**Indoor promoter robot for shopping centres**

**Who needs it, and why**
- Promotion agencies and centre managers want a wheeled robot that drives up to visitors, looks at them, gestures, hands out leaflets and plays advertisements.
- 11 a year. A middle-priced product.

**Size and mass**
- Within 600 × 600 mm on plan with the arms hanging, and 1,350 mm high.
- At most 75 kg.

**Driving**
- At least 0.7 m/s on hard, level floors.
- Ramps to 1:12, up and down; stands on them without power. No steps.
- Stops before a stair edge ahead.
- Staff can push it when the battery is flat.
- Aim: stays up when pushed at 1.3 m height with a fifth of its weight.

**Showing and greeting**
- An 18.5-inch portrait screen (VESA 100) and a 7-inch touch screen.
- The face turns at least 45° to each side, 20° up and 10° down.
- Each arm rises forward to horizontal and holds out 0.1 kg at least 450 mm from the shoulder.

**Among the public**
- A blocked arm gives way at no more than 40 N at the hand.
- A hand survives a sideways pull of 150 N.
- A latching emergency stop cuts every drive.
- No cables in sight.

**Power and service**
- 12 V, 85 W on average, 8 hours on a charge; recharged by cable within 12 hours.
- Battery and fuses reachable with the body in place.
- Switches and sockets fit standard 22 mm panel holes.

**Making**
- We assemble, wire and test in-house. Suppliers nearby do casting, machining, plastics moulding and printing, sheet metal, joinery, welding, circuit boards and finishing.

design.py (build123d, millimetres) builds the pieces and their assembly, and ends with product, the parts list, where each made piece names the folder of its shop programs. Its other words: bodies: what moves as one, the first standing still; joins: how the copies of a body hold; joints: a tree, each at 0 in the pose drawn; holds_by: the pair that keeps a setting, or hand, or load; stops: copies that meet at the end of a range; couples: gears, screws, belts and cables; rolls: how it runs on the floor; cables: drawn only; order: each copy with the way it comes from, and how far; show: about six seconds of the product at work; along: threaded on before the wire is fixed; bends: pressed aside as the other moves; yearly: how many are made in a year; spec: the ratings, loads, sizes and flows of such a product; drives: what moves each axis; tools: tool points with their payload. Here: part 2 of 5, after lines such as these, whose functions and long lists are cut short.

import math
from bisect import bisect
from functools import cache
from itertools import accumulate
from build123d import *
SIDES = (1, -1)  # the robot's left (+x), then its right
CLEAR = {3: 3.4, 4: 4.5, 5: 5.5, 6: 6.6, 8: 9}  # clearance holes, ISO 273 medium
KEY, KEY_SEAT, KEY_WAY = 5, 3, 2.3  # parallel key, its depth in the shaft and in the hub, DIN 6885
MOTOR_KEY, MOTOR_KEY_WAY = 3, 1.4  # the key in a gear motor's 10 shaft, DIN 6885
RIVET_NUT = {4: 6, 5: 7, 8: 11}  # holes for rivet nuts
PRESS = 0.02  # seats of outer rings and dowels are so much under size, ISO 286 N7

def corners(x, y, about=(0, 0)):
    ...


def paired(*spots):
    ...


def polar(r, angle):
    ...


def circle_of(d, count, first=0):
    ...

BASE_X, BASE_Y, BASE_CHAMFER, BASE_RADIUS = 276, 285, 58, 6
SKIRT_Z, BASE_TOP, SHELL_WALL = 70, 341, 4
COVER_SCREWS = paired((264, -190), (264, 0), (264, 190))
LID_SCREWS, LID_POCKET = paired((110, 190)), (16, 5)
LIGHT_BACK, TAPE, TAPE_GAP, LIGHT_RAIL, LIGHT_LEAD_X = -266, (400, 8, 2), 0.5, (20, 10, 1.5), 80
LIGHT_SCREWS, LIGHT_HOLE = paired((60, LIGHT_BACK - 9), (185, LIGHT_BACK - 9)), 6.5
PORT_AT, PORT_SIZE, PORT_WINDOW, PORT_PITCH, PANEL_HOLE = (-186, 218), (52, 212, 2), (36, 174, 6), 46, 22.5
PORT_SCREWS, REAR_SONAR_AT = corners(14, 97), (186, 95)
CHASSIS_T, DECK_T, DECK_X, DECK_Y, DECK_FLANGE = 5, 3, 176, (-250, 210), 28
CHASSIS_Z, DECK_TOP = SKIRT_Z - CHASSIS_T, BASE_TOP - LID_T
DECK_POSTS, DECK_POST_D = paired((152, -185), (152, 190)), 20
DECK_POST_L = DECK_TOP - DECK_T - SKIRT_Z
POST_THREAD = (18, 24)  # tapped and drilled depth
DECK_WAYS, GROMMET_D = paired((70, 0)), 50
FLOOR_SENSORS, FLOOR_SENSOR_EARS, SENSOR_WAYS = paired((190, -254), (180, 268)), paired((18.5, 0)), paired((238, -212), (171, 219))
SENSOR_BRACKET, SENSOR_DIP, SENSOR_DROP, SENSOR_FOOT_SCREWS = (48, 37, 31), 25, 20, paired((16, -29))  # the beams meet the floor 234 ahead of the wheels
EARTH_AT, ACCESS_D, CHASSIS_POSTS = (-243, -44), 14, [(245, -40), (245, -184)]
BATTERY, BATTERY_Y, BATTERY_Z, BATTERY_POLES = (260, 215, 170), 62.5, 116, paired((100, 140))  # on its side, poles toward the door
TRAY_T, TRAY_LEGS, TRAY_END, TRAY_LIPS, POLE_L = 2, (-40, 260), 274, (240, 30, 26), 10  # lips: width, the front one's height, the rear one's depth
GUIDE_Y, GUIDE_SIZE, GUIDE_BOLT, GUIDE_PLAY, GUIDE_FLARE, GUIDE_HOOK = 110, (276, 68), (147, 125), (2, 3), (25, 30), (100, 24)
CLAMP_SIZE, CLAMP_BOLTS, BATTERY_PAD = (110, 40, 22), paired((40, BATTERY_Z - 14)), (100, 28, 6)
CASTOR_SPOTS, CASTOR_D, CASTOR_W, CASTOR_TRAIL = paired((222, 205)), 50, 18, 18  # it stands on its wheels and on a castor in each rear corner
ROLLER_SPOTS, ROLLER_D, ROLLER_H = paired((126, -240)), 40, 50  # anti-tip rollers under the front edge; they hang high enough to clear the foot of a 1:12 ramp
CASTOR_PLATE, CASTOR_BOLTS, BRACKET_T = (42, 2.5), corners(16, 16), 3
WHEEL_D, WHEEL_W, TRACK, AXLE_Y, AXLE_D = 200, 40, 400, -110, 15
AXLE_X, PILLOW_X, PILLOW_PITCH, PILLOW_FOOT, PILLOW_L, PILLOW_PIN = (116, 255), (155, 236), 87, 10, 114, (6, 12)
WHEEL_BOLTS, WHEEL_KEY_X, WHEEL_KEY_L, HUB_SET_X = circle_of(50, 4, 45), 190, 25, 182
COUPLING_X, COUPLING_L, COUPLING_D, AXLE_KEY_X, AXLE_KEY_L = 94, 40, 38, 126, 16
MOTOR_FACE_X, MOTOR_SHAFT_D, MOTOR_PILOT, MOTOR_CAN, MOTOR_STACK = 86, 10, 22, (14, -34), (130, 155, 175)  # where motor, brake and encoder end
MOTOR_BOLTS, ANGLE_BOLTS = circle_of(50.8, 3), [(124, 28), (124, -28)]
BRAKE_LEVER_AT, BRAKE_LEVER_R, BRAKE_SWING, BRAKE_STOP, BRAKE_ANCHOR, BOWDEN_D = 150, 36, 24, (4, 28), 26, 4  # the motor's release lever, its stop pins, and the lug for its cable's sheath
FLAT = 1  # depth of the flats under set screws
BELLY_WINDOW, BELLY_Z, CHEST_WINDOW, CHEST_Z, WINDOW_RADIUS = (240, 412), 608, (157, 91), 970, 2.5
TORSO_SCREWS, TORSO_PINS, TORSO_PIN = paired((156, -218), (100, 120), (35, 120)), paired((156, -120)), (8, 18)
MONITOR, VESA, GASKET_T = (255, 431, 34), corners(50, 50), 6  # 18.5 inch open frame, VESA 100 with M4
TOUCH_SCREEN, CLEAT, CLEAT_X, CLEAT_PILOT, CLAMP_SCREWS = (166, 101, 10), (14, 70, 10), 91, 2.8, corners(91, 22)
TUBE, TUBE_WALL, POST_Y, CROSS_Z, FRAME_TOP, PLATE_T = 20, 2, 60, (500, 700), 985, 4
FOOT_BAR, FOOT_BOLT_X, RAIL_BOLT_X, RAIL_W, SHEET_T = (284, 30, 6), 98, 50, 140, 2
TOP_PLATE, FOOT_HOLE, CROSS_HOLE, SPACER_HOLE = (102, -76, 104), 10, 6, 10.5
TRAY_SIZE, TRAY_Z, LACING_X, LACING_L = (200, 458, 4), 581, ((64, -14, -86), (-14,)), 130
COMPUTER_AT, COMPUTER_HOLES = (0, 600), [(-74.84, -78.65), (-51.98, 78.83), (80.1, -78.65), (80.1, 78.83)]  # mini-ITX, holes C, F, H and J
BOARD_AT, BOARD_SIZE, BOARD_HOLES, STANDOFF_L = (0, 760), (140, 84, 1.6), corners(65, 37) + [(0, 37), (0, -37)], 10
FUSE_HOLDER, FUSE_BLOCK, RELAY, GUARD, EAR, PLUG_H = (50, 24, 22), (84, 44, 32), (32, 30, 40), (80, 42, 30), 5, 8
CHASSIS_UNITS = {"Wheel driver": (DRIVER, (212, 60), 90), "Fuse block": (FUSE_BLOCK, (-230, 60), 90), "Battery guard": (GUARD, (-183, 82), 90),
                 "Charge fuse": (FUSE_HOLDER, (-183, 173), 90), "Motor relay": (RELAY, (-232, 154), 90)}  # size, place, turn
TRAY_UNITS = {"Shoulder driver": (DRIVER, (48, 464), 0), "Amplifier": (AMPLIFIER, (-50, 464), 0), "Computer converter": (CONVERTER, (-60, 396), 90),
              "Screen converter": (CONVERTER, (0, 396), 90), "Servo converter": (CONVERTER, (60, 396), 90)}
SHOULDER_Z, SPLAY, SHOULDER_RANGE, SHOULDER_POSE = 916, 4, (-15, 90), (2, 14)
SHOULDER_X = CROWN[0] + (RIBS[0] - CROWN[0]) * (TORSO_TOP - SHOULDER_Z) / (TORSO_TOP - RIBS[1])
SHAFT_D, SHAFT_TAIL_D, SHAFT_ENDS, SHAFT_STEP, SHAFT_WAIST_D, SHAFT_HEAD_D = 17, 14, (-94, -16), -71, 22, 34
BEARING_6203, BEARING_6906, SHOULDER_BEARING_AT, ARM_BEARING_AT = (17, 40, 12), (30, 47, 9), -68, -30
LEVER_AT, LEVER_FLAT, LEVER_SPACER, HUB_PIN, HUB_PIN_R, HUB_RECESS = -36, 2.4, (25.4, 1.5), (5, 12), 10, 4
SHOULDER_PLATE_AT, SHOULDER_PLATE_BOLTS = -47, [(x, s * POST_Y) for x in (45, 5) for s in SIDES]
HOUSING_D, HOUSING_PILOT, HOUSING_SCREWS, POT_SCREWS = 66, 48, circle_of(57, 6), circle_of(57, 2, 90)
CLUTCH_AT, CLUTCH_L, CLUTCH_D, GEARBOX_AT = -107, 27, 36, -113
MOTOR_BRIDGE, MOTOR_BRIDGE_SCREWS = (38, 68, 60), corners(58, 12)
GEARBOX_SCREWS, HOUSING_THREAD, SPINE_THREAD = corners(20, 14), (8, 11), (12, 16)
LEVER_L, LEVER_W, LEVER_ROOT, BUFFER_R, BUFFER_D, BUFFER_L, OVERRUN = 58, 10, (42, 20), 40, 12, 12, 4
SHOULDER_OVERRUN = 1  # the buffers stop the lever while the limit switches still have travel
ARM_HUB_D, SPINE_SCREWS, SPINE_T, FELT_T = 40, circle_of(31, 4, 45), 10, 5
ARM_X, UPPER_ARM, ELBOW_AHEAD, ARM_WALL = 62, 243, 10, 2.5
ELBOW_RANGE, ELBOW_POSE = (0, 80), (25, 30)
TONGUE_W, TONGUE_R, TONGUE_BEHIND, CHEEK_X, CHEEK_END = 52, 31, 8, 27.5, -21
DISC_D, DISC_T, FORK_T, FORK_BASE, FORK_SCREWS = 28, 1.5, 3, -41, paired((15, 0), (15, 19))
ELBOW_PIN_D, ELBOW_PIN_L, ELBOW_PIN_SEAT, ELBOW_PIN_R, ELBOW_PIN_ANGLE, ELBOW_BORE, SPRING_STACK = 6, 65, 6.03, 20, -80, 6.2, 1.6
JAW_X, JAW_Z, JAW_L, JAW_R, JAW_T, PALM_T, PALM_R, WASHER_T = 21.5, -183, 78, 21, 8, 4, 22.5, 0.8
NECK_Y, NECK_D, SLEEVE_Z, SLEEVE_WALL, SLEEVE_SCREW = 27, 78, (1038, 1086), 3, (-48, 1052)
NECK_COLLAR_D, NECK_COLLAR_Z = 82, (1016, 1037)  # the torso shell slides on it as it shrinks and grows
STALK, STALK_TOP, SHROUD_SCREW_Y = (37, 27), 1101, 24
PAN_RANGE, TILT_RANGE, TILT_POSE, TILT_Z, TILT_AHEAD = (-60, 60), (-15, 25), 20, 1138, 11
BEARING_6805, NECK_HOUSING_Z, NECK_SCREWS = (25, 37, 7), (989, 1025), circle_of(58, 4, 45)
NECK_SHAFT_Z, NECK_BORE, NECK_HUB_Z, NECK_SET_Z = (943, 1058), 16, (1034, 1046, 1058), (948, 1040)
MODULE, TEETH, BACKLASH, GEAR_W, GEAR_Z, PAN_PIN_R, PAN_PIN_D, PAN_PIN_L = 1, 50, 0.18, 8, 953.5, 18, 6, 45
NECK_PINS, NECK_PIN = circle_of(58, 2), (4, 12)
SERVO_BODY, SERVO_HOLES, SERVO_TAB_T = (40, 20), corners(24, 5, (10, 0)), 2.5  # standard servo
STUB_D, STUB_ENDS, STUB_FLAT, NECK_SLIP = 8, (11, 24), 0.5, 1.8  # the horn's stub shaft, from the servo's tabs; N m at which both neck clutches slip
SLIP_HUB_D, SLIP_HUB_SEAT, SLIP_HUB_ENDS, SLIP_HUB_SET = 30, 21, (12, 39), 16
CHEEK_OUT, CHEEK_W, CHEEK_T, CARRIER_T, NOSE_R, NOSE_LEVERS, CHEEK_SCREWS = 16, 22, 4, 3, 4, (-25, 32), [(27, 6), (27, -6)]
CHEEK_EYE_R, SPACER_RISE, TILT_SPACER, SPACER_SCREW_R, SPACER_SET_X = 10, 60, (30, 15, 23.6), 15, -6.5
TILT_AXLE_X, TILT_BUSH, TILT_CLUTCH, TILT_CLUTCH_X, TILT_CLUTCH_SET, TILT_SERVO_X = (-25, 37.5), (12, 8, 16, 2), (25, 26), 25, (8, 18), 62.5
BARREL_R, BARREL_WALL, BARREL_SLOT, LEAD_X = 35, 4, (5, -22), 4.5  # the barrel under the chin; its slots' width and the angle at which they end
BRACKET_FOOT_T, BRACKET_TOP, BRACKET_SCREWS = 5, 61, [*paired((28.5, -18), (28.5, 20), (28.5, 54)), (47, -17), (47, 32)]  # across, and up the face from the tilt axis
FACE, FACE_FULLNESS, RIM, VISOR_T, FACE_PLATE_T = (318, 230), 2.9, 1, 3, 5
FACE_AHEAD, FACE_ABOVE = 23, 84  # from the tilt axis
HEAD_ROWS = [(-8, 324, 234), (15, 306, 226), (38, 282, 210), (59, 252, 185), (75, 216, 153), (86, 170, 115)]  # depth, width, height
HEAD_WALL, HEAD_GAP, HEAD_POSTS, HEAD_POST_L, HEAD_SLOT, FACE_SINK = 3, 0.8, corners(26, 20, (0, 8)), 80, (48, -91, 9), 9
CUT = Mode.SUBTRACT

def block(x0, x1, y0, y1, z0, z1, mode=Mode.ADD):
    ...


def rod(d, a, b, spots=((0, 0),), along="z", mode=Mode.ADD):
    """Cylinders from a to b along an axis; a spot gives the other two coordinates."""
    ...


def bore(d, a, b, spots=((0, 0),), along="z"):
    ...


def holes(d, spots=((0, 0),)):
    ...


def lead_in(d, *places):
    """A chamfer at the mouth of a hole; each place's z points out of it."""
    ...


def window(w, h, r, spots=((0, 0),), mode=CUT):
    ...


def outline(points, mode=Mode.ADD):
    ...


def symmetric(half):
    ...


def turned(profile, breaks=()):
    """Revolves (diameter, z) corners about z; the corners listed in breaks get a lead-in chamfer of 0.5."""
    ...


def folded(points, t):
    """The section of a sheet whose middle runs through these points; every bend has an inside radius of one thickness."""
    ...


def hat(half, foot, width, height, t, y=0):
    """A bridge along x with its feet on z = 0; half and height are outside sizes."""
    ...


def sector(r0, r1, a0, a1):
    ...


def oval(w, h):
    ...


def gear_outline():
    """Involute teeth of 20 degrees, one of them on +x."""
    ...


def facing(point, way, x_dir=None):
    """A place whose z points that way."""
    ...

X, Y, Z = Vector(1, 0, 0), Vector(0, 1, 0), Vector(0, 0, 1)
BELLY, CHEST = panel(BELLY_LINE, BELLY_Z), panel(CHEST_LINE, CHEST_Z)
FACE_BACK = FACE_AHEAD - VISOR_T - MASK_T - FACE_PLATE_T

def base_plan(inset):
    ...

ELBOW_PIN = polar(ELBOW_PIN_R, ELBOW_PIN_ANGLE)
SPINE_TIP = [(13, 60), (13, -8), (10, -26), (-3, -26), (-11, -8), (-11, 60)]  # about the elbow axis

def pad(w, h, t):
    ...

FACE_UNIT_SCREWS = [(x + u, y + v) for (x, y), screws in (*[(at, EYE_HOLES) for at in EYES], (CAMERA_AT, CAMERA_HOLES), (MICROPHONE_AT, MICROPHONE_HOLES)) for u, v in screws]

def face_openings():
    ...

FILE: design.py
def make_face_plate():
    with BuildPart() as p:
        with BuildSketch():
            add(Face(oval(FACE[0] + 2 * RIM, FACE[1] + 2 * RIM)))
            face_openings()
            holes(4, FACE_UNIT_SCREWS)  # room for the screws' tips
            holes(5, [(-x, y) for x, y in CARRIER_SCREWS])
        extrude(amount=FACE_PLATE_T)
        with Locations(*[(x, y, FACE_PLATE_T) for x, y in HEAD_POSTS]):
            CounterSinkHole(CLEAR[4] / 2, FACE_SINK / 2, counter_sink_angle=90)
    return p.part


@cache
def head_dome(inset=0):
    sections, last = [], len(HEAD_ROWS) - 1
    for k, (z, w, h) in enumerate(HEAD_ROWS):
        a, b = HEAD_ROWS[max(k - 1, 0)], HEAD_ROWS[min(k + 1, last)]
        lean = math.atan2((a[1] - b[1] + a[2] - b[2]) / 4, b[0] - a[0])
        down, inward = (1, math.tan(math.pi / 4 - lean / 2)) if k == last else (math.sin(lean), math.cos(lean))
        sections.append(Pos(0, 0, z - inset * down) * oval(w - 2 * inset * inward, h - 2 * inset * inward))
    return Solid.make_loft(sections)


def make_head_shell():
    with BuildPart() as p:
        add(head_dome())
        add(head_dome(HEAD_WALL), mode=CUT)
        split(bisect_by=Plane.XY.offset(HEAD_GAP))
        with BuildSketch():
            window(HEAD_SLOT[0], 80, HEAD_SLOT[2], [(0, HEAD_SLOT[1] - 40)], Mode.ADD)
            with Locations(*HEAD_POSTS):
                Circle(CLEAR[4] / 2)
        extrude(amount=HEAD_ROWS[-1][0], mode=CUT)
    return p.part


# ---------------------------------------------------------------- Chassis and wheel drives


def ears(size, at=(0, 0), turn=0):
    return [(at[0] + u, at[1] + v) for u, v in circle_of(size[0] + 2 * EAR, 2, turn)]


PILLOW_BOLTS = paired(*[(x, AXLE_Y + s * PILLOW_PITCH / 2) for x in PILLOW_X for s in SIDES])
MOTOR_ANGLE_BOLTS = paired(*[(x, AXLE_Y + y) for x, y in ANGLE_BOLTS])
CASTOR_HOLES = [(x + u, y + v) for x, y in CASTOR_SPOTS + ROLLER_SPOTS for u, v in CASTOR_BOLTS]
GUIDE_BOLTS = corners(*GUIDE_BOLT, (0, GUIDE_Y))
PILLOW_PINS = paired(*[(x, AXLE_Y - (PILLOW_L + PILLOW_PIN[0]) / 2) for x in PILLOW_X])  # the blocks' feet butt on them, which squares the axles
SENSOR_FEET = [Pos(x, y, CHASSIS_Z) * Rot(180, 0, 180 * (y > 0)) for x, y in FLOOR_SENSORS]
SENSOR_BRACKET_SCREWS = [tuple((at * Pos(*spot)).position)[:2] for at in SENSOR_FEET for spot in SENSOR_FOOT_SCREWS]
SENSOR_SEAT = Pos(0, 0, SHEET_T / 2) * facing((0, *polar(SENSOR_DROP, 90 + SENSOR_DIP)), (0, *polar(1, SENSOR_DIP)), X) * Pos(0, 0, SHEET_T / 2)
CHASSIS_UNIT_SCREWS, TRAY_UNIT_SCREWS = ([spot for unit in units.values() for spot in ears(*unit)] for units in (CHASSIS_UNITS, TRAY_UNITS))
LIGHT_WAY, LIGHT_WAY_D = (LIGHT_LEAD_X, -230), 16


def make_chassis_plate():
    with BuildPart() as p:
        with BuildSketch() as plan:
            outline(base_plan(2))
            fillet(plan.vertices(), BASE_RADIUS)
            window(WHEEL_W + 7, WHEEL_D + 2, 5, paired((TRACK / 2, AXLE_Y)))
            holes(LIGHT_WAY_D, [LIGHT_WAY, *SENSOR_WAYS])
            holes(ACCESS_D, TORSO_SCREWS)  # for a straight driver
            holes(PILLOW_PIN[0], PILLOW_PINS)
            holes(CLEAR[8], PILLOW_BOLTS + DECK_POSTS)
            holes(CLEAR[6], MOTOR_ANGLE_BOLTS + GUIDE_BOLTS + COVER_SCREWS)
            holes(CLEAR[5], CASTOR_HOLES)
            holes(5, LIGHT_SCREWS)
            holes(4, CHASSIS_UNIT_SCREWS + SENSOR_BRACKET_SCREWS + CHASSIS_POSTS + [EARTH_AT])
        extrude(amount=CHASSIS_T)
    return p.part


def make_sensor_bracket():
    """It hangs under the chassis, z downward, and aims a floor sensor along +y and down."""
    t, (width, foot, leg) = SHEET_T, SENSOR_BRACKET
    tip = polar(leg, 90 + SENSOR_DIP)
    with BuildPart() as p:
        extrude(Plane.YZ * folded([(-foot, t / 2), (0, t / 2), (tip[0], tip[1] + t / 2)], t), amount=width / 2, both=True)
        with BuildSketch(SENSOR_SEAT):
            RectangleRounded(28, 14, 2)
            with Locations(*FLOOR_SENSOR_EARS):
                Circle(1.5)
        extrude(amount=-t, mode=CUT)
        bore(CLEAR[4], 0, t, SENSOR_FOOT_SCREWS)
    return p.part


FOOT_BOLTS = corners(FOOT_BOLT_X, POST_Y)
CLINCH_D = 6.4


def make_deck():
    t = DECK_T
    with BuildPart() as p:
        cut = folded(symmetric([(DECK_X - t / 2, t - DECK_FLANGE), (DECK_X - t / 2, t / 2)]), t)
        extrude(Plane.XZ.offset(-sum(DECK_Y) / 2) * cut, amount=(DECK_Y[1] - DECK_Y[0]) / 2, both=True)
        bore(CLEAR[8], 0, t, DECK_POSTS)
        bore(RIVET_NUT[8], 0, t, FOOT_BOLTS)
        bore(CLINCH_D, 0, t, LID_SCREWS)
        bore(CLEAR[6], 0, t, TORSO_SCREWS)
        bore(TORSO_PIN[0] + 0.8, 0, t, TORSO_PINS)
        bore(GROMMET_D, 0, t, DECK_WAYS)
    return p.part


def make_deck_post():
    with BuildPart() as p:
        rod(DECK_POST_D, 0, DECK_POST_L)
        for end, way in ((0, 1), (DECK_POST_L, -1)):
            bore(8, end, end + way * POST_THREAD[0])
            bore(6.8, end, end + way * POST_THREAD[1])
    return p.part


def make_motor_angle():
    t, rise = BRACKET_T, WHEEL_D / 2 - SKIRT_Z
    with BuildPart() as p:
        extrude(Plane.XZ * folded([(138, t / 2), (MOTOR_FACE_X + t / 2, t / 2), (MOTOR_FACE_X + t / 2, rise + 38)], t), amount=38, both=True)
        bore(CLEAR[6] + 0.4, 0, t, ANGLE_BOLTS)
        bore(MOTOR_PILOT + 0.3, MOTOR_FACE_X, MOTOR_FACE_X + t, [(0, rise)], "x")
        bore(CLEAR[6], MOTOR_FACE_X, MOTOR_FACE_X + t, [(v, rise + u) for u, v in MOTOR_BOLTS], "x")
    return p.part


BATTERY_FRONT, BATTERY_BACK = BATTERY_Y - BATTERY[1] / 2, BATTERY_Y + BATTERY[1] / 2


def post_notches(spots):
    with BuildSketch() as notches:
        window(2 * DECK_POST_D, DECK_POST_D + 6, 6, [(x + math.copysign(DECK_POST_D / 2 - 1, x), y) for x, y in spots], Mode.ADD)
    extrude(notches.sketch, amount=TRAY_T, mode=CUT)


def make_battery_tray():
    """It runs to the door's sill. The front lip stops the battery; the rear one leads it in and takes the clamp's screws."""
    t, top, (width, stop, apron) = TRAY_T, BATTERY_Z - SKIRT_Z, TRAY_LIPS
    front, rear = BATTERY_FRONT - t / 2, TRAY_END - t / 2
    with BuildPart() as p:
        hat(BATTERY[0] / 2, GUIDE_BOLT[0] + 12, TRAY_LEGS[1] - TRAY_LEGS[0], top, t, sum(TRAY_LEGS) / 2)
        extrude(Plane.YZ * folded([(front, top + stop), (front, top - t / 2), (rear, top - t / 2), (rear, top - apron)], t), amount=width / 2, both=True)
        post_notches(DECK_POSTS[2:])
        bore(CLEAR[6] + 0.9, 0, t, GUIDE_BOLTS)
        bore(ACCESS_D, 0, top, TORSO_SCREWS[2:])
        bore(CLINCH_D, TRAY_END - t, TRAY_END, [(x, z - SKIRT_Z) for x, z in CLAMP_BOLTS], "y")
    return p.part


def make_battery_guide():
    """Flared at both ends, so that it fits either side; its top flange holds the battery down."""
    t, (length, height), (x, y), (hook_l, hook_w) = TRAY_T, GUIDE_SIZE, GUIDE_BOLT, GUIDE_HOOK
    wall, top = BATTERY[0] / 2 + GUIDE_PLAY[0] + t / 2, BATTERY_Z + BATTERY[2] + GUIDE_PLAY[1] - SKIRT_Z - t / 2
    knee, (run, flare), (post_x, post_y) = length / 2 + 2 * t, polar(*GUIDE_FLARE), DECK_POSTS[2]
    with BuildPart() as p:
        extrude(Plane.XZ * folded([(x + 12, t / 2), (wall, t / 2), (wall, top), (wall - hook_w, top)], t), amount=length / 2, both=True)
        with BuildSketch(Plane.YZ):
            outline(symmetric([(length / 2, 0), (length / 2, height), (hook_l / 2, top - 4 * t), (hook_l / 2, top + t)]))
        extrude(amount=BASE_X, mode=Mode.INTERSECT)
        extrude(Pos(0, 0, height) * folded([(wall + flare, -knee - run), (wall, -knee), (wall, knee), (wall + flare, knee + run)], t), amount=-40)
        post_notches([(post_x, s * (post_y - GUIDE_Y)) for s in SIDES])
        bore(CLEAR[6] + 0.9, 0, t, [(x, y), (x, -y)])
    return p.part


CLAMP_FACE = BATTERY_BACK + BATTERY_PAD[2] * 2 / 3  # squeezes the pad by a third


def make_battery_clamp():
    t, (width, rise, drop) = TRAY_T, CLAMP_SIZE
    with BuildPart() as p:
        extrude(Plane.YZ * folded([(CLAMP_FACE + t / 2, rise), (CLAMP_FACE + t / 2, t / 2), (TRAY_END + t / 2, t / 2), (TRAY_END + t / 2, -drop)], t), amount=width / 2, both=True)
        bore(CLEAR[6], TRAY_END, TRAY_END + t, [(x, z - BATTERY_Z) for x, z in CLAMP_BOLTS], "y")
    return p.part


def make_battery_pad():
    return pad(*BATTERY_PAD)


def key_seat(d, at, length):
    with BuildSketch(Plane.YZ.offset(d / 2 - KEY_SEAT)) as seat:
        with Locations((0, at)):
            SlotOverall(length, KEY, rotation=90)
    extrude(seat.sketch, amount=2 * KEY, mode=CUT)


def key_way(d, z0, z1):
    block(0, d / 2 + KEY_WAY, -KEY / 2, KEY / 2, z0, z1, CUT)


AXLE = [(0, AXLE_X[0]), (AXLE_D - 0.02, AXLE_X[0]), (AXLE_D - 0.02, AXLE_X[1]), (0, AXLE_X[1])]


def make_axle():
    with BuildPart() as p:
        turned(AXLE, (1, 2))
        key_seat(AXLE_D, WHEEL_KEY_X, WHEEL_KEY_L)
        key_seat(AXLE_D, AXLE_KEY_X, AXLE_KEY_L)
    return p.part


WHEEL_WEB = TRACK / 2 - 2
WHEEL_HUB = [(AXLE_D, WHEEL_WEB - 22), (34, WHEEL_WEB - 22), (34, WHEEL_WEB - 10), (64, WHEEL_WEB - 10), (64, WHEEL_WEB), (29.9, WHEEL_WEB), (29.9, WHEEL_WEB + 6), (AXLE_D, WHEEL_WEB + 6)]


def make_wheel_hub():
    with BuildPart() as p:
        turned(WHEEL_HUB, (0, 1, 6, 7))
        key_way(AXLE_D, 0, TRACK)
        bore(6, WHEEL_WEB - 10, WHEEL_WEB, WHEEL_BOLTS)
        bore(5, 0, 20, [(0, HUB_SET_X)], "x")
    return p.part


# ---------------------------------------------------------------- Frame, screens and tray

POST_AT = SHOULDER_PLATE_AT - TUBE / 2
POST_Z = SHOULDER_Z + POST_AT * math.sin(math.radians(SPLAY))
POST_ENDS = [(z - POST_Z) / math.cos(math.radians(SPLAY)) for z in (DECK_TOP + FOOT_BAR[2], FRAME_TOP)]
POST_HOLES = sorted({x for x, _ in SHOULDER_PLATE_BOLTS})


def between_posts(z):
    return SHOULDER_X + (POST_AT - TUBE / 2) / math.cos(math.radians(SPLAY)) + (SHOULDER_Z - z) * math.tan(math.radians(SPLAY))


def square_tube(plane):
    with BuildSketch(plane) as cut:
        Rectangle(TUBE, TUBE)
        Rectangle(TUBE - 2 * TUBE_WALL, TUBE - 2 * TUBE_WALL, mode=CUT)
    extrude(cut.sketch, amount=FRAME_TOP, both=True)


def make_frame_post():
    level = polar(1, SPLAY)
    with BuildPart() as p:
        square_tube(Plane.XY)
        for z, keep in zip(POST_ENDS, (Keep.TOP, Keep.BOTTOM)):
            split(bisect_by=Plane((0, 0, z), z_dir=(level[1], 0, level[0])), keep=keep)
        bore(RIVET_NUT[5], 0, TUBE, [(0, z) for z in POST_HOLES], "x")
    return p.part


def cross_tube(k):
    lean, z = polar(1, SPLAY), CROSS_Z[k]
    with BuildPart() as p:
        square_tube(Plane.YZ)
        for s in SIDES:
            split(bisect_by=Plane((s * between_posts(z), 0, 0), z_dir=(s * lean[0], 0, lean[1])), keep=Keep.BOTTOM)
        bore(CROSS_HOLE, -TUBE, TUBE, paired((RAIL_BOLT_X, 0)), "y")
        bore(SPACER_HOLE, 0, TUBE, paired((RAIL_BOLT_X, 0)), "y")
        bore(CROSS_HOLE, 0, TUBE, [(x, 0) for x in LACING_X[k]], "y")  # room for the lacing posts' studs
    return p.part


def make_lower_cross_tube():
    return cross_tube(0)


def make_upper_cross_tube():
    return cross_tube(1)


def make_foot_bar():
    with BuildPart() as p:
        Box(*FOOT_BAR)
        bore(FOOT_HOLE, -TUBE, TUBE, paired((FOOT_BOLT_X, 0)))
    return p.part

def servo_opening(at, play=1):
    """Window and tapped holes for a standard servo whose shaft stands at this place; play is across its case."""
    with Locations(at):
        window(SERVO_BODY[0] + 1, SERVO_BODY[1] + play, 0.5, [(10, 0)])
        holes(3, SERVO_HOLES)


def make_top_plate():
    half, front, back = TOP_PLATE
    swing = PAN_RANGE[1] + 5 + math.degrees(math.asin(PAN_PIN_D / 2 / PAN_PIN_R))
    with BuildPart() as p:
        with BuildSketch():
            window(2 * half, back - front, 6, [(0, (front + back) / 2 - NECK_Y)], Mode.ADD)
            holes(31)
            add(sector(10, PAN_PIN_R + PAN_PIN_D / 2 + 1, -90 - swing, -90 + swing), mode=CUT)  # stops the pan pin 5 degrees past the range
            holes(CLEAR[4], NECK_SCREWS)
            holes(NECK_PIN[0], NECK_PINS)  # these pins and the servo's close window set the gears' centres
            servo_opening(Pos(0, MODULE * TEETH), 0.2)
        extrude(amount=PLATE_T)
    return p.part


MONITOR_FACE = BELLY.offset(-SHELL_WALL - GASKET_T * 2 / 3)  # squeezes the gasket by a third
MONITOR_BACK = MONITOR_FACE.offset(-MONITOR[2])
RAIL_Z = (CROSS_Z[0] + 24, CROSS_Z[1] - 26)


def screen_rail(k):
    """A Z from a cross tube to two of the monitor's VESA holes; k is 0 below and 1 above."""
    t, way, back = SHEET_T, (1, -1)[k], -POST_Y - (TUBE + SHEET_T) / 2
    middle, up = MONITOR_BACK.offset(-t / 2).origin - Z * RAIL_Z[k], BELLY.y_dir
    knee, tip = middle + up * ((t / 2 - middle.Z) / up.Z), middle - up * (way * 38)
    with BuildPart() as p:
        extrude(Plane.YZ * folded([(tip.Y, tip.Z), (knee.Y, knee.Z), (back, t / 2), (back, t / 2 - way * 37)], t), amount=RAIL_W / 2, both=True)
        bore(CLINCH_D, back - t, back + t, paired((RAIL_BOLT_X, CROSS_Z[k] - RAIL_Z[k])), "y")
        with BuildSketch(Pos(0, 0, -RAIL_Z[k]) * MONITOR_BACK.location):
            with Locations(*[spot for spot in VESA if spot[1] * way < 0]):
                Circle(2.5)
        extrude(amount=t + 1, both=True, mode=CUT)
    return p.part


def make_lower_screen_rail():
    return screen_rail(0)


def make_upper_screen_rail():
    return screen_rail(1)


def make_screen_gasket():
    with BuildPart() as p:
        with BuildSketch():
            RectangleRounded(*MONITOR[:2], 2)
            window(BELLY_WINDOW[0] - 4, BELLY_WINDOW[1] - 4, 1)
        extrude(amount=GASKET_T)
    return p.part


def make_screen_cleat():
    with BuildPart() as p:
        block(-CLEAT[0] / 2, CLEAT[0] / 2, -CLEAT[1] / 2, CLEAT[1] / 2, 0, CLEAT[2])
        bore(CLEAT_PILOT, 0, CLEAT[2], {(0, y) for _, y in CLAMP_SCREWS})
    return p.part


TRAY_BOLTS = paired(*[(RAIL_BOLT_X, z) for z in CROSS_Z])
STANDOFFS = [(x + u, y + v) for (x, y), spots in ((COMPUTER_AT, COMPUTER_HOLES), (BOARD_AT, BOARD_HOLES)) for u, v in spots]
STANDOFF_D = 5.4
LACING_POSTS = [(-x, z) for row, z in zip(LACING_X, CROSS_Z) for x in row]


def make_electronics_tray():
    with BuildPart() as p:
        with BuildSketch():
            window(*TRAY_SIZE[:2], 8, [(0, TRAY_Z)], Mode.ADD)
            holes(CLEAR[5] + 0.5, TRAY_BOLTS)
            holes(STANDOFF_D, STANDOFFS)
            holes(4, TRAY_UNIT_SCREWS + LACING_POSTS)
        extrude(amount=TRAY_SIZE[2])
    return p.part


PORT_SPOTS = [(0, PORT_PITCH * (k - 1.5)) for k in range(4)]


def make_port_panel():
    with BuildPart() as p:
        with BuildSketch():
            RectangleRounded(*PORT_SIZE[:2], 6)
            holes(PANEL_HOLE, PORT_SPOTS)  # IEC 60947-5-1, 22 mm
            holes(5, PORT_SCREWS)
        extrude(amount=PORT_SIZE[2])
    return p.part


# ---------------------------------------------------------------- Shoulder drives and arm bones

HALF_SWING = (SHOULDER_RANGE[1] - SHOULDER_RANGE[0]) / 2
BUFFERS = [polar(BUFFER_R, 180 + s * (HALF_SWING + SHOULDER_OVERRUN + math.degrees(math.asin((LEVER_ROOT[1] + BUFFER_D) / 2 / BUFFER_R)))) for s in SIDES]
SWITCH_SIZE, SWITCH_HOLES, SWITCH_LIFT, LEAF_Z = (20, 10, 6.4), paired((4.75, 2)), 6, (1.4, 5)
SWITCHES = [Rot(0, 0, 180 + s * HALF_SWING) * Pos(54, s * 15) * Rot(0, 0, 90 - s * 90) for s in SIDES]
SWITCH_SCREWS = [tuple((at * Pos(*spot)).position)[:2] for at in SWITCHES for spot in SWITCH_HOLES]


def make_shoulder_plate():
    with BuildPart() as p:
        with BuildSketch():
            RectangleRounded(2 * MOTOR_BRIDGE[1], 2 * POST_Y + TUBE, 6)
            holes(HOUSING_PILOT + 0.2)
            holes(CLEAR[4], HOUSING_SCREWS)
            holes(CLEAR[5] + 0.5, SHOULDER_PLATE_BOLTS)
            holes(4, MOTOR_BRIDGE_SCREWS)
            holes(3, POT_SCREWS)
            holes(CLEAR[5], BUFFERS)
            holes(2, SWITCH_SCREWS)
        extrude(amount=PLATE_T)
    return p.part


PLATE_FACE = SHOULDER_PLATE_AT + PLATE_T
HOUSING_ENDS, WAIST_ENDS = (SHOULDER_BEARING_AT, ARM_BEARING_AT + BEARING_6906[2]), (SHOULDER_BEARING_AT + BEARING_6203[2], LEVER_AT + PLATE_T)
SHOULDER_SEAT, ARM_SEAT = BEARING_6203[1] - PRESS, BEARING_6906[1] - PRESS
SHOULDER_HOUSING = [(SHOULDER_SEAT, HOUSING_ENDS[0]), (HOUSING_PILOT, HOUSING_ENDS[0]), (HOUSING_PILOT, PLATE_FACE), (HOUSING_D, PLATE_FACE), (HOUSING_D, HOUSING_ENDS[1]),
                    (ARM_SEAT, HOUSING_ENDS[1]), (ARM_SEAT, ARM_BEARING_AT), (43, ARM_BEARING_AT), (43, LEVER_AT - 3), (36, LEVER_AT - 3), (36, WAIST_ENDS[0]), (SHOULDER_SEAT, WAIST_ENDS[0])]
LEVER_SLOT = (LEVER_AT - 1, WAIST_ENDS[1] + 1)


def make_shoulder_housing():
    """A bearing at each end; the stop lever swings between them, in a slot through the lower half."""
    with BuildPart() as p:
        turned(SHOULDER_HOUSING, (0, 1, 4, 5))
        bore(3.3, PLATE_FACE, PLATE_FACE + HOUSING_THREAD[1], HOUSING_SCREWS)
        bore(4, PLATE_FACE, PLATE_FACE + HOUSING_THREAD[0], HOUSING_SCREWS)
        block(-HOUSING_D, 0, -HOUSING_D, HOUSING_D, *LEVER_SLOT, CUT)
    return p.part


CLIP_D, CLIP_AT = 16.2, HOUSING_ENDS[0] - 1.3  # groove to DIN 471, but 1.3 wide for 1.1
SHOULDER_SHAFT = [(6.8, SHAFT_ENDS[0]), (SHAFT_TAIL_D - 0.02, SHAFT_ENDS[0]), (SHAFT_TAIL_D - 0.02, SHAFT_STEP), (SHAFT_D, SHAFT_STEP), (SHAFT_D, WAIST_ENDS[0]),
                  (SHAFT_WAIST_D, WAIST_ENDS[0]), (SHAFT_WAIST_D, WAIST_ENDS[1]), (BEARING_6906[0], WAIST_ENDS[1]), (BEARING_6906[0], HOUSING_ENDS[1]),
                  (SHAFT_HEAD_D - 0.03, HOUSING_ENDS[1]), (SHAFT_HEAD_D - 0.03, SHAFT_ENDS[1]), (6.8, SHAFT_ENDS[1])]
SHAFT_THREAD_L, HUB_PIN_DEPTH = 22, HUB_PIN[1] / 2 + 2
SHAFT_FLATS = [(SHAFT_TAIL_D, SHAFT_ENDS[0] - 1, SHAFT_STEP - 0.5, FLAT), (SHAFT_WAIST_D, WAIST_ENDS[0] - 1, WAIST_ENDS[1], LEVER_FLAT)]  # diameter, from, to, depth


def make_shoulder_shaft():
    with BuildPart() as p:
        turned(SHOULDER_SHAFT, (1, 3, 5, 7, 10))
        with BuildSketch(Plane.XY.offset(CLIP_AT)):
            Circle(SHAFT_D)
            Circle(CLIP_D / 2, mode=CUT)
        extrude(amount=HOUSING_ENDS[0] - CLIP_AT, mode=CUT)
        bore(8, SHAFT_ENDS[1] - SHAFT_THREAD_L, SHAFT_ENDS[1])
        bore(HUB_PIN[0] + 0.1, SHAFT_ENDS[1] - HUB_PIN_DEPTH, SHAFT_ENDS[1], [(-HUB_PIN_R, 0)])
        for d, a, b, depth in SHAFT_FLATS:
            block(d / 2 - depth, d, -d, d, a, b, CUT)
    return p.part


def make_lever_spacer():
    d, wall = LEVER_SPACER
    return ring(d - 2 * wall, d, LEVER_AT - WAIST_ENDS[0])


LEVER_ANGLE = 90 + sum(SHOULDER_RANGE) / 2  # from the flat: it hangs straight down in the middle of the swing


def make_stop_lever():
    with BuildPart() as p:
        with BuildSketch() as plan:
            Circle(ARM_HUB_D / 2 - 2)
            for length, width in (LEVER_ROOT, (LEVER_L, LEVER_W)):  # the root meets the stops, the tip the switches
                with Locations(polar(length / 2, LEVER_ANGLE)):
                    RectangleRounded(length, width, 2, rotation=LEVER_ANGLE)
            fillet([v for v in plan.vertices() if abs(Vector(v).length - (ARM_HUB_D / 2 - 2)) < 0.01 and v.Y > 1], 5)
            holes(SHAFT_WAIST_D + 0.2)
            with Locations((SHAFT_WAIST_D / 2 + 0.1, 0)):
                Rectangle(2 * LEVER_FLAT, SHAFT_D)
        extrude(amount=PLATE_T)
    return p.part


def make_motor_bridge():
    height = SHOULDER_PLATE_AT - GEARBOX_AT
    with BuildPart() as p:
        hat(*MOTOR_BRIDGE, height, BRACKET_T)
        bore(5, 0, height, MOTOR_BRIDGE_SCREWS)
        bore(CLEAR[4], 0, height, GEARBOX_SCREWS)
        bore(16, 0, height)
    return p.part


HUB_ENDS, HUB_FLOOR, HUB_RELIEF_D = (SHAFT_ENDS[1] - HUB_RECESS, ARM_X - SPINE_T / 2), SHAFT_ENDS[1] + 14, 23
ARM_HUB = [(SHAFT_HEAD_D, HUB_ENDS[0]), (ARM_HUB_D, HUB_ENDS[0]), (ARM_HUB_D, HUB_ENDS[1]), (HUB_RELIEF_D, HUB_ENDS[1]), (HUB_RELIEF_D, HUB_FLOOR), (CLEAR[8], HUB_FLOOR),
           (CLEAR[8], SHAFT_ENDS[1]), (SHAFT_HEAD_D, SHAFT_ENDS[1])]


def make_arm_hub():
    """Its recess centres it on the shaft's head, a pin drives it, and the long bolt draws it tight."""
    with BuildPart() as p:
        turned(ARM_HUB, (0, 1, 2))
        bore(HUB_PIN[0], SHAFT_ENDS[1], SHAFT_ENDS[1] + HUB_PIN_DEPTH, [(-HUB_PIN_R, 0)])
        bore(4, HUB_ENDS[1] - SPINE_THREAD[0], HUB_ENDS[1], SPINE_SCREWS)
        bore(3.3, HUB_ENDS[1] - SPINE_THREAD[1], HUB_ENDS[1], SPINE_SCREWS)
    return p.part


def make_arm_spine():
    """From the elbow axis up to the shoulder."""
    shoulder = (ELBOW_AHEAD, UPPER_ARM)
    with BuildPart() as p:
        with BuildSketch():
            outline([*SPINE_TIP, (ELBOW_AHEAD - 21, UPPER_ARM), (ELBOW_AHEAD + 21, UPPER_ARM)])
            with Locations(shoulder):
                Circle(21)
                holes(CLEAR[8])
                holes(CLEAR[4], SPINE_SCREWS)
            holes(ELBOW_BORE)
            holes(ELBOW_PIN_SEAT, [ELBOW_PIN])
        extrude(amount=SPINE_T)
        lead_in(ELBOW_PIN_SEAT, Pos(*ELBOW_PIN, SPINE_T))
    return p.part


FORK_X = TONGUE_W / 2 + DISC_T + FORK_T


def make_elbow_fork():
    t = FORK_T
    with BuildPart() as p:
        extrude(Plane.XZ * folded(symmetric([(FORK_X - t / 2, 60), (FORK_X - t / 2, t / 2)]), t), amount=40, both=True)
        with BuildSketch(Plane.YZ.shift_origin((0, 0, -FORK_BASE))) as leg:
            outline([(-12, FORK_BASE), (30, FORK_BASE), (30, 10), (-12, 10)])
            fillet(leg.vertices().group_by(Axis.Y)[-1], 10)
            holes(ELBOW_BORE)
            SlotArc(Edge.make_circle(ELBOW_PIN_R, start_angle=ELBOW_PIN_ANGLE, end_angle=ELBOW_PIN_ANGLE + ELBOW_RANGE[1]), ELBOW_PIN_D + 0.4, mode=CUT)
        extrude(amount=FORK_X + 1, both=True, mode=Mode.INTERSECT)
        bore(4.6, 0, t, FORK_SCREWS)
    return p.part


def ring(inside, outside, t):
    with BuildPart() as p:
        rod(outside, 0, t)
        bore(inside, 0, t)
    return p.part


def make_friction_disc():
    return ring(6.4, DISC_D, DISC_T)


def make_felt_ring():
    return ring(ARM_HUB_D - 1, 64, FELT_T)


# ---------------------------------------------------------------- Neck drives and head carrier

NECK_FLANGE_T, NECK_SPIGOT_D, NECK_SEAT = 8, 46, BEARING_6805[1] - PRESS
NECK_HOUSING = [(NECK_SEAT, NECK_HOUSING_Z[0]), (68, NECK_HOUSING_Z[0]), (68, NECK_HOUSING_Z[0] + NECK_FLANGE_T), (NECK_SPIGOT_D, NECK_HOUSING_Z[0] + NECK_FLANGE_T), (NECK_SPIGOT_D, NECK_HOUSING_Z[1]),
                (NECK_SEAT, NECK_HOUSING_Z[1]), (NECK_SEAT, NECK_HOUSING_Z[1] - BEARING_6805[2]), (34, NECK_HOUSING_Z[1] - BEARING_6805[2]),
                (34, NECK_HOUSING_Z[0] + BEARING_6805[2]), (NECK_SEAT, NECK_HOUSING_Z[0] + BEARING_6805[2])]
NECK_SHAFT_D, COLLAR_D, NECK_FLAT_L = BEARING_6805[0], 28.5, 8
NECK_SHAFT = [(NECK_BORE, NECK_SHAFT_Z[0]), (NECK_SHAFT_D - 0.03, NECK_SHAFT_Z[0]), (NECK_SHAFT_D - 0.03, NECK_HOUSING_Z[0]), (NECK_SHAFT_D, NECK_HOUSING_Z[0] + 0.5),
              (NECK_SHAFT_D, NECK_HOUSING_Z[1]), (COLLAR_D, NECK_HOUSING_Z[1]), (COLLAR_D, NECK_HUB_Z[0]),
              (NECK_SHAFT_D - 0.03, NECK_HUB_Z[0]), (NECK_SHAFT_D - 0.03, NECK_SHAFT_Z[1]), (NECK_BORE, NECK_SHAFT_Z[1])]
NECK_HUB_D = NECK_D - 2 * SLEEVE_WALL - 0.2
NECK_HUB = [(NECK_SHAFT_D, NECK_HUB_Z[0]), (42, NECK_HUB_Z[0]), (42, NECK_HUB_Z[1]), (NECK_HUB_D, NECK_HUB_Z[1]), (NECK_HUB_D, NECK_HUB_Z[2]), (NECK_SHAFT_D, NECK_HUB_Z[2])]
GEAR_D = MODULE * (TEETH + 2)
NECK_GEAR = [(NECK_SHAFT_D, NECK_SHAFT_Z[0]), (45, NECK_SHAFT_Z[0]), (45, GEAR_Z), (GEAR_D, GEAR_Z), (GEAR_D, GEAR_Z + GEAR_W), (COLLAR_D, GEAR_Z + GEAR_W),
             (COLLAR_D, NECK_HOUSING_Z[0]), (NECK_SHAFT_D, NECK_HOUSING_Z[0])]
HUB_SCREWS = paired(*CHEEK_SCREWS) + [(0, s * SHROUD_SCREW_Y) for s in SIDES]
SLEEVE_THREAD, SERVO_GEAR_BORE = (6.5, 10), SLIP_HUB_SEAT + 0.1
NECK_COLLAR = [(NECK_SPIGOT_D - 0.08, NECK_HOUSING_Z[0] + NECK_FLANGE_T), (52, NECK_HOUSING_Z[0] + NECK_FLANGE_T), (52, NECK_COLLAR_Z[0]), (NECK_COLLAR_D, NECK_COLLAR_Z[0]),
               (NECK_COLLAR_D, NECK_COLLAR_Z[1] - 2), (NECK_D, NECK_COLLAR_Z[1]), (NECK_SPIGOT_D - 0.08, NECK_COLLAR_Z[1])]


def make_neck_housing():
    with BuildPart() as p:
        turned(NECK_HOUSING, (0, 1, 4, 5))
        bore(4, *NECK_HOUSING_Z, NECK_SCREWS)
        bore(NECK_PIN[0], *NECK_HOUSING_Z, NECK_PINS)
    return p.part


def make_neck_collar():
    """It stands still on the neck housing and centres the torso shell's top, so that the shell touches nothing that turns."""
    with BuildPart() as p:
        turned(NECK_COLLAR, (0,))
    return p.part


def make_neck_shaft():
    with BuildPart() as p:
        turned(NECK_SHAFT, (0, 1, 8, 9))
        for z in NECK_SET_Z:
            block(NECK_SHAFT_D / 2 - FLAT, 20, -20, 20, z - NECK_FLAT_L / 2, z + NECK_FLAT_L / 2, CUT)
    return p.part


def make_neck_hub():
    with BuildPart() as p:
        turned(NECK_HUB, (0, 1, 4, 5))
        bore(4, *NECK_HUB_Z[1:], HUB_SCREWS)
        bore(5, 0, 30, [(0, NECK_SET_Z[1])], "x")
        with Locations(Rot(0, 0, SLEEVE_SCREW[0]), Rot(0, 0, SLEEVE_SCREW[0] + 180)):
            bore(3, NECK_HUB_D / 2 - SLEEVE_THREAD[0], NECK_D, [(0, SLEEVE_SCREW[1])], "x")
            bore(2.5, NECK_HUB_D / 2 - SLEEVE_THREAD[1], NECK_D, [(0, SLEEVE_SCREW[1])], "x")
    return p.part


def make_neck_gear():
    with BuildPart() as p:
        turned(NECK_GEAR, (0, 1, 7))
        with BuildSketch(Plane.XY.offset(GEAR_Z)):
            Circle(GEAR_D)
            add(gear_outline(), mode=CUT)
        extrude(amount=GEAR_W, mode=CUT)
        bore(5, 0, 30, [(0, NECK_SET_Z[0])], "x")
        bore(PAN_PIN_D - PRESS, NECK_SHAFT_Z[0], GEAR_Z + GEAR_W, [(0, -PAN_PIN_R)])  # the pin is pressed in from below, until the ram lands on the boss
        lead_in(PAN_PIN_D - PRESS, facing((0, -PAN_PIN_R, NECK_SHAFT_Z[0]), -Z))
    return p.part


def make_servo_gear():
    with BuildPart() as p:
        extrude(gear_outline(), amount=GEAR_W)
        bore(SERVO_GEAR_BORE, 0, GEAR_W)
    return p.part


SPACER_SCREW = polar(SPACER_SCREW_R, SPACER_RISE)


def cheek_face(ahead):
    """A cheek's outer face about the tilt axis; the pivot cheek stands turned round, so its front lies the other way."""
    return Plane(origin=(CHEEK_OUT, -ahead * TILT_AHEAD, TILT_Z - NECK_HUB_Z[2]), x_dir=Y * ahead, z_dir=X * ahead)


def yoke_cheek(ahead):
    """An angle that stands on the neck hub and leans forward to the tilt axle."""
    t, face, knee = CHEEK_T, cheek_face(ahead), STALK_TOP - TILT_Z
    front, back = TILT_AHEAD - CHEEK_W / 2, TILT_AHEAD + CHEEK_W / 2
    with BuildPart() as p:
        extrude(Plane.XZ * folded([(33, t / 2), (CHEEK_OUT - t / 2, t / 2), (CHEEK_OUT - t / 2, STALK_TOP - NECK_HUB_Z[2])], t), amount=CHEEK_W / 2, both=True)
        with BuildSketch(face):
            outline([(front, knee), (back, knee), polar(CHEEK_EYE_R - 1, 15), polar(CHEEK_EYE_R - 1, 200), (front, NOSE_LEVERS[0])])
            Circle(CHEEK_EYE_R)
            SlotCenterPoint(Vector(SPACER_SCREW) / 2, SPACER_SCREW, 2 * CHEEK_EYE_R - 2)
            for end, lever in zip(TILT_RANGE, NOSE_LEVERS):  # two noses stop the head carrier just past the range
                tip = Vector(CARRIER_T + NOSE_R - FACE_BACK, lever).rotate(Axis.Z, -end - math.copysign(OVERRUN, lever))
                SlotCenterPoint(tip / 2, tip, 2 * NOSE_R)
            holes(STUB_D)
        extrude(amount=-ahead * t)
        bore(CLEAR[4], 0, t, CHEEK_SCREWS)
        if ahead > 0:
            with Locations(face.location * Pos(*SPACER_SCREW)):
                CounterSinkHole(CLEAR[4] / 2, FACE_SINK / 2, t, counter_sink_angle=90)
    return p.part


def make_servo_cheek():
    return yoke_cheek(1)


def make_pivot_cheek():
    return yoke_cheek(-1)


SPACER_X, SPACER_END, SPACER_THREAD = CHEEK_OUT - CHEEK_T, TILT_SPACER[0] - TILT_SPACER[1] / 2, (10, 13)
SPACER_AXLE = SPACER_END - TILT_SPACER[0] / 2


def make_tilt_spacer():
    """A block between the cheeks that keeps the axle from turning; z runs along the axle, up to the servo cheek."""
    length, width, thick = TILT_SPACER
    with BuildPart() as p:
        Box(length, width, thick, align=(Align.CENTER, Align.CENTER, Align.MAX))
        bore(STUB_D + 0.1, -thick, 0, [(-SPACER_AXLE, 0)])
        bore(4, -SPACER_THREAD[0], 0, [(SPACER_SCREW_R - SPACER_AXLE, 0)])
        bore(3.3, -SPACER_THREAD[1], 0, [(SPACER_SCREW_R - SPACER_AXLE, 0)])
        bore(5, -SPACER_AXLE, length, [(0, SPACER_SET_X - SPACER_X)], "x")
    return p.part


TILT_AXLE = [(0, TILT_AXLE_X[0]), (STUB_D - 0.04, TILT_AXLE_X[0]), (STUB_D - 0.04, TILT_AXLE_X[1]), (0, TILT_AXLE_X[1])]
TILT_FLATS = [(STUB_D, SPACER_SET_X - 3.5, SPACER_SET_X + 3.5, STUB_FLAT), (STUB_D, TILT_CLUTCH_X + 3, TILT_AXLE_X[1] + 1, STUB_FLAT)]


def make_tilt_axle():
    with BuildPart() as p:
        turned(TILT_AXLE, (1, 2))
        for d, a, b, depth in TILT_FLATS:
            block(d / 2 - depth, d, -d, d, a, b, CUT)
    return p.part


BUSH_X = CHEEK_OUT + 0.2 + TILT_BUSH[3]  # where the bushes' flanges seat
CARRIER_BACK, CARRIER_FOOT, SERVO_PILOT = CARRIER_T - FACE_BACK, -23, 2.3


def make_head_bracket():
    """About the tilt axis, z up the face. Two walls carry the head on the axle, and the servo beside them takes torque only.
    The barrel between them is centred on the axis, so that the gap over the stalk stays 2 at every tilt."""
    out, base, foot, (slot, slot_end) = BUSH_X + BARREL_WALL, CARRIER_BACK, CARRIER_BACK + BRACKET_FOOT_T, BARREL_SLOT
    seat, inner = TILT_SERVO_X, BARREL_R - BARREL_WALL
    with BuildPart() as p:
        with BuildSketch(Plane.YZ):
            Circle(BARREL_R)
            outline([(base, 0), polar(BARREL_R, 35), (foot + 3, BRACKET_TOP), (base, BRACKET_TOP)])
        extrude(amount=out, both=True)
        bore(2 * inner, -BUSH_X, BUSH_X, along="x")
        block(-BUSH_X, BUSH_X, base, BARREL_R, 0, BRACKET_TOP - 6, CUT)
        block(-BUSH_X, BUSH_X, base + BARREL_WALL, BARREL_R, 0, BRACKET_TOP, CUT)  # leaves a tie between the walls
        block(-out, out, -BARREL_R, 0.3 - FACE_BACK, -BARREL_R, BARREL_R, CUT)  # clear of the face plate
        block(-out, out, -BARREL_R, base, NOSE_LEVERS[0] - 3, BARREL_R, CUT)  # its seat on the carrier
        for s in SIDES:
            block(s * BUSH_X, s * 34, base, foot, CARRIER_FOOT, BRACKET_TOP)
            rod(20, s * BUSH_X, s * (BUSH_X + TILT_BUSH[1] - TILT_BUSH[3]), along="x")
            for x, start in ((CHEEK_OUT - CHEEK_T / 2, -130), (LEAD_X, -100)):  # slots for the cheeks and the leads
                extrude(Plane.YZ.offset(s * x) * sector(inner - 1, BARREL_R + 1, start, slot_end), amount=slot / 2, both=True, mode=CUT)
        with BuildSketch(Plane.XZ.offset(-foot)):  # the servo's shelf and posts
            outline([(out, CARRIER_FOOT), (seat - 10, CARRIER_FOOT), (seat, -18), (seat, 39), (out, 39)])
        extrude(amount=BRACKET_FOOT_T)
        block(seat - 8, seat, base, 9, -18, 39)
        block(seat - 8.5, seat, base, 9, -10.3, SERVO_BODY[0] - 9.7, CUT)
        bore(TILT_CLUTCH[0] + 2, TILT_CLUTCH_X - 0.8, seat - 8.5, along="x")
        bore(SERVO_PILOT, seat - 8, seat, [(v, u) for u, v in SERVO_HOLES], "x")
        bore(TILT_BUSH[0] - PRESS, -TILT_CLUTCH_X, TILT_CLUTCH_X, along="x")
        lead_in(TILT_BUSH[0] - PRESS, *[facing((s * BUSH_X, 0, 0), X * -s) for s in SIDES])
        bore(10, BUSH_X, TILT_CLUTCH_X, [polar(SPACER_SCREW_R, SPACER_RISE + TILT_POSE)], "x")  # passes the tilt spacer's screw
        bore(CLEAR[4], base, foot, BRACKET_SCREWS, "y")
    return p.part


CARRIER_SCREWS = [(-x, u - FACE_ABOVE) for x, u in BRACKET_SCREWS]


def make_head_carrier():
    foot, tab = CARRIER_FOOT - FACE_ABOVE, NOSE_LEVERS[0] - 2.5 - FACE_ABOVE  # the tab meets the lower noses
    with BuildPart() as p:
        with BuildSketch() as plan:
            outline(symmetric([(CHEEK_OUT + 3, tab), (36, foot), (55, foot), (66, foot + 8), (66, -20), (124, -20), (124, 74)]))
            fillet(plan.vertices(), 6)
            window(TILT_CLUTCH[1] + 3, 17, 1, [(-TILT_CLUTCH_X - TILT_CLUTCH[1] / 2, -FACE_ABOVE)])
            face_openings()
            holes(3, FACE_UNIT_SCREWS)
            holes(4, CARRIER_SCREWS)
        extrude(amount=CARRIER_T)
    return p.part


# ---------------------------------------------------------------- Standard parts

CAP_HEADS = {2: (3.8, 1.5), 3: (5.5, 2.5), 4: (7, 3), 5: (8.5, 4), 6: (10, 5), 8: (13, 6)}  # across, key
BUTTON_HEADS = {3: (5.7, 2), 4: (7.6, 2.5), 5: (9.5, 3), 6: (10.5, 4), 8: (14, 5)}
LOCK_NUTS = {4: (7, 3.2, 5), 5: (8, 4.7, 6.2), 6: (10, 5.2, 7), 8: (13, 6.8, 9.2)}  # across flats, hexagon's height, height


def hexagon(flats, z0, z1, mode=Mode.ADD):
    with BuildSketch(Plane.XY.offset(z0)) as cut:
        RegularPolygon(flats / 2, 6, major_radius=False)
    extrude(cut.sketch, amount=z1 - z0, mode=mode)


@cache
def standard(name):
    kind, size = name.split()[:2]
    d, *length = map(float, size.lstrip("M").split("x"))
    with BuildPart() as p:
        if kind in ("ISO4762", "ISO7380", "ISO7045", "ISO10642", "ISO4026", "TAPPING"):
            rod(d, -length[0], 0)
        if kind == "ISO4762":
            rod(CAP_HEADS[d][0], 0, d)
            hexagon(CAP_HEADS[d][1], 0.45 * d, d, CUT)
        elif kind == "ISO7380":
            across = BUTTON_HEADS[d][0]
            turned([(0, 0), (across, 0), (across, 0.08 * d), (0.85 * across, 0.26 * d), (0.8 * d, 0.55 * d), (0, 0.55 * d)])
            hexagon(BUTTON_HEADS[d][1], 0.2 * d, d, CUT)
        elif kind in ("ISO7045", "TAPPING"):
            turned([(0, 0), (1.9 * d, 0), (1.9 * d, 0.4 * d), (1.2 * d, 0.8 * d), (0, 0.8 * d)])
            block(-0.5 * d, 0.5 * d, -0.1 * d, 0.1 * d, 0.35 * d, d, CUT)
            block(-0.1 * d, 0.1 * d, -0.5 * d, 0.5 * d, 0.35 * d, d, CUT)
        elif kind == "ISO10642":
            turned([(0, 0), (2.24 * d, 0), (d, -0.62 * d), (0, -0.62 * d)])
            hexagon(BUTTON_HEADS[d][1], -0.44 * d, 0, CUT)
        elif kind == "ISO4026":
            hexagon(d / 2, -d / 2, 0, CUT)
        elif kind == "ISO10511":
            flats, body_h, height = LOCK_NUTS[d]
            hexagon(flats, 0, body_h)
            rod(0.94 * flats, body_h, height)
            bore(d, 0, height)
        elif kind == "CLINCH":
            turned([(d, -0.9), (CLINCH_D, -0.9), (CLINCH_D, 0), (8.7, 0), (8.7, 2), (d, 2)])
        elif kind == "ISO7089":
            add(ring(4.3, 9, WASHER_T))
    return p.part


def inner_ring(size):
    return ring(size[0], size[0] + 0.32 * (size[1] - size[0]), size[2])


def outer_ring(size):
    with BuildPart() as p:
        rod(size[1], 0, size[2])
        bore(size[0] + 0.32 * (size[1] - size[0]) + 0.1, 0, size[2])
        for z in (0, size[2]):  # the shields lie below the faces
            bore(size[0] + 0.7 * (size[1] - size[0]), z - 0.2, z + 0.2)
    return p.part


def dowel(d, length):
    with BuildPart() as p:
        turned([(0, 0), (d, 0), (d, length), (0, length)], (1, 2))
    return p.part


def spring_pin(d, length):  # drawn closed, as it sits
    with BuildPart() as p:
        add(dowel(d, length))
        bore(d / 2, 0, length)
    return p.part


def make_torso_pin():
    d, length = TORSO_PIN
    with BuildPart() as p:
        turned([(0, -8), (5, -8), (5, 0), (d, 0), (d, length - 6), (d - 3, length), (0, length)])
        hexagon(3, length - 4, length, CUT)
    return p.part


def parallel_key(length):
    with BuildPart() as p:
        with BuildSketch(Plane.YZ):
            SlotOverall(length, KEY, rotation=90)
        extrude(amount=KEY)
    return p.part


def rivet_nut(d, length=11):  # drawn without its upset collar
    with BuildPart() as p:
        rod(RIVET_NUT[d], -length, 0)
        bore(d, -length, 0)
    return p.part


def make_circlip():
    with BuildPart() as p:
        add(ring(CLIP_D, 21.5, 1))
        block(0, 20, -1.5, 1.5, 0, 1, CUT)
    return p.part


def disc_springs(inside, outside, height):  # the pair as one piece at its fitted height
    land = inside + 0.3 * (outside - inside)
    with BuildPart() as p:
        turned([(inside, 0), (land, 0), (outside, 0.1), (outside, height - 0.1), (land, height), (inside, height)])
    return p.part


def make_earth_tag():
    with BuildPart() as p:
        add(ring(4.3, 8, 1))
        block(-2, 2, 3, 7, 0, 1)
        rod(6.5, 6, 14, [(0, 3.5)], "y")
    return p.part


def make_lacing_post():
    with BuildPart() as p:
        hexagon(7, 0, LACING_L)
        rod(4, -6, 0)
    return p.part


def make_head_post():
    with BuildPart() as p:
        hexagon(7, 0, HEAD_POST_L)
        bore(4, 0, 12)
        bore(4, HEAD_POST_L - 12, HEAD_POST_L)
    return p.part


def grommet(d, t):
    with BuildPart() as p:
        turned([(d - 3, -t - 2), (d - 1, -t - 2), (d + 1, -t), (d, -t), (d, 0), (d + 4, 0), (d + 4, 2), (d - 3, 2)], (7,))
    return p.part

# ---------------------------------------------------------------- Bought units


def make_wheel():
    r, w = WHEEL_D / 2, WHEEL_W / 2
    with BuildPart() as p:
        turned([(30, -2), (120, -2), (140, -w), (WHEEL_D, -w), (WHEEL_D, w), (140, w), (120, 2), (30, 2)])
        fillet([e for e in p.edges().filter_by(GeomType.CIRCLE) if e.radius > r - 1], 10)
        bore(CLEAR[6], -2, 2, WHEEL_BOLTS)
    return p.part


def make_pillow_block():
    foot = SKIRT_Z - WHEEL_D / 2
    with BuildPart() as p:
        block(foot, foot + PILLOW_FOOT, -PILLOW_L / 2, PILLOW_L / 2, -12, 12)
        block(foot, 0, -27, 27, -10, 10)
        rod(54, -10, 10)
        bore(26.1, -12, 12)
        bore(10, foot, 0, paired((PILLOW_PITCH / 2, 0)), "x")
    return p.part


PILLOW_SET = 14.5


def make_pillow_ring():
    with BuildPart() as p:
        turned([(AXLE_D, -10), (26, -10), (26, 19), (AXLE_D, 19)])
        bore(5, 0, 20, [(0, PILLOW_SET)], "x")
    return p.part


def sleeve_coupling(d, length, large, split_at):  # its hubs and disc are drawn as one piece
    """A bought coupling along z, keyed to a gear motor's shaft, with a set screw over each bore."""
    small = MOTOR_SHAFT_D
    turned([(small, 0), (d, 0), (d, length / 2 - 2), (d - 2, length / 2 - 2), (d - 2, length / 2 + 2), (d, length / 2 + 2), (d, length), (large, length), (large, split_at), (small, split_at)])
    block(0, small / 2 + MOTOR_KEY_WAY, -MOTOR_KEY / 2, MOTOR_KEY / 2, 0, split_at, CUT)
    bore(5, 0, d, [(0, 6), (0, length - 6)], "x")


def make_coupling():
    with BuildPart() as p:
        sleeve_coupling(COUPLING_D, COUPLING_L, AXLE_D, COUPLING_L / 2)
        key_way(AXLE_D, COUPLING_L / 2, COUPLING_L)
    return p.part


def make_slip_clutch():
    with BuildPart() as p:
        sleeve_coupling(CLUTCH_D, CLUTCH_L, SHAFT_TAIL_D, 12)
        block(SHAFT_TAIL_D / 2 - FLAT, 8, -5, 5, 12, CLUTCH_L)  # the D bore's flat
        bore(5, 0, CLUTCH_D, [(0, CLUTCH_L - 6)], "x")
    return p.part


BRAKE_RING = (34, 40, BRAKE_LEVER_AT - 3, BRAKE_LEVER_AT + 3)
BRAKE_EYE = (MOTOR_CAN[0] - BRAKE_LEVER_R, MOTOR_CAN[1])
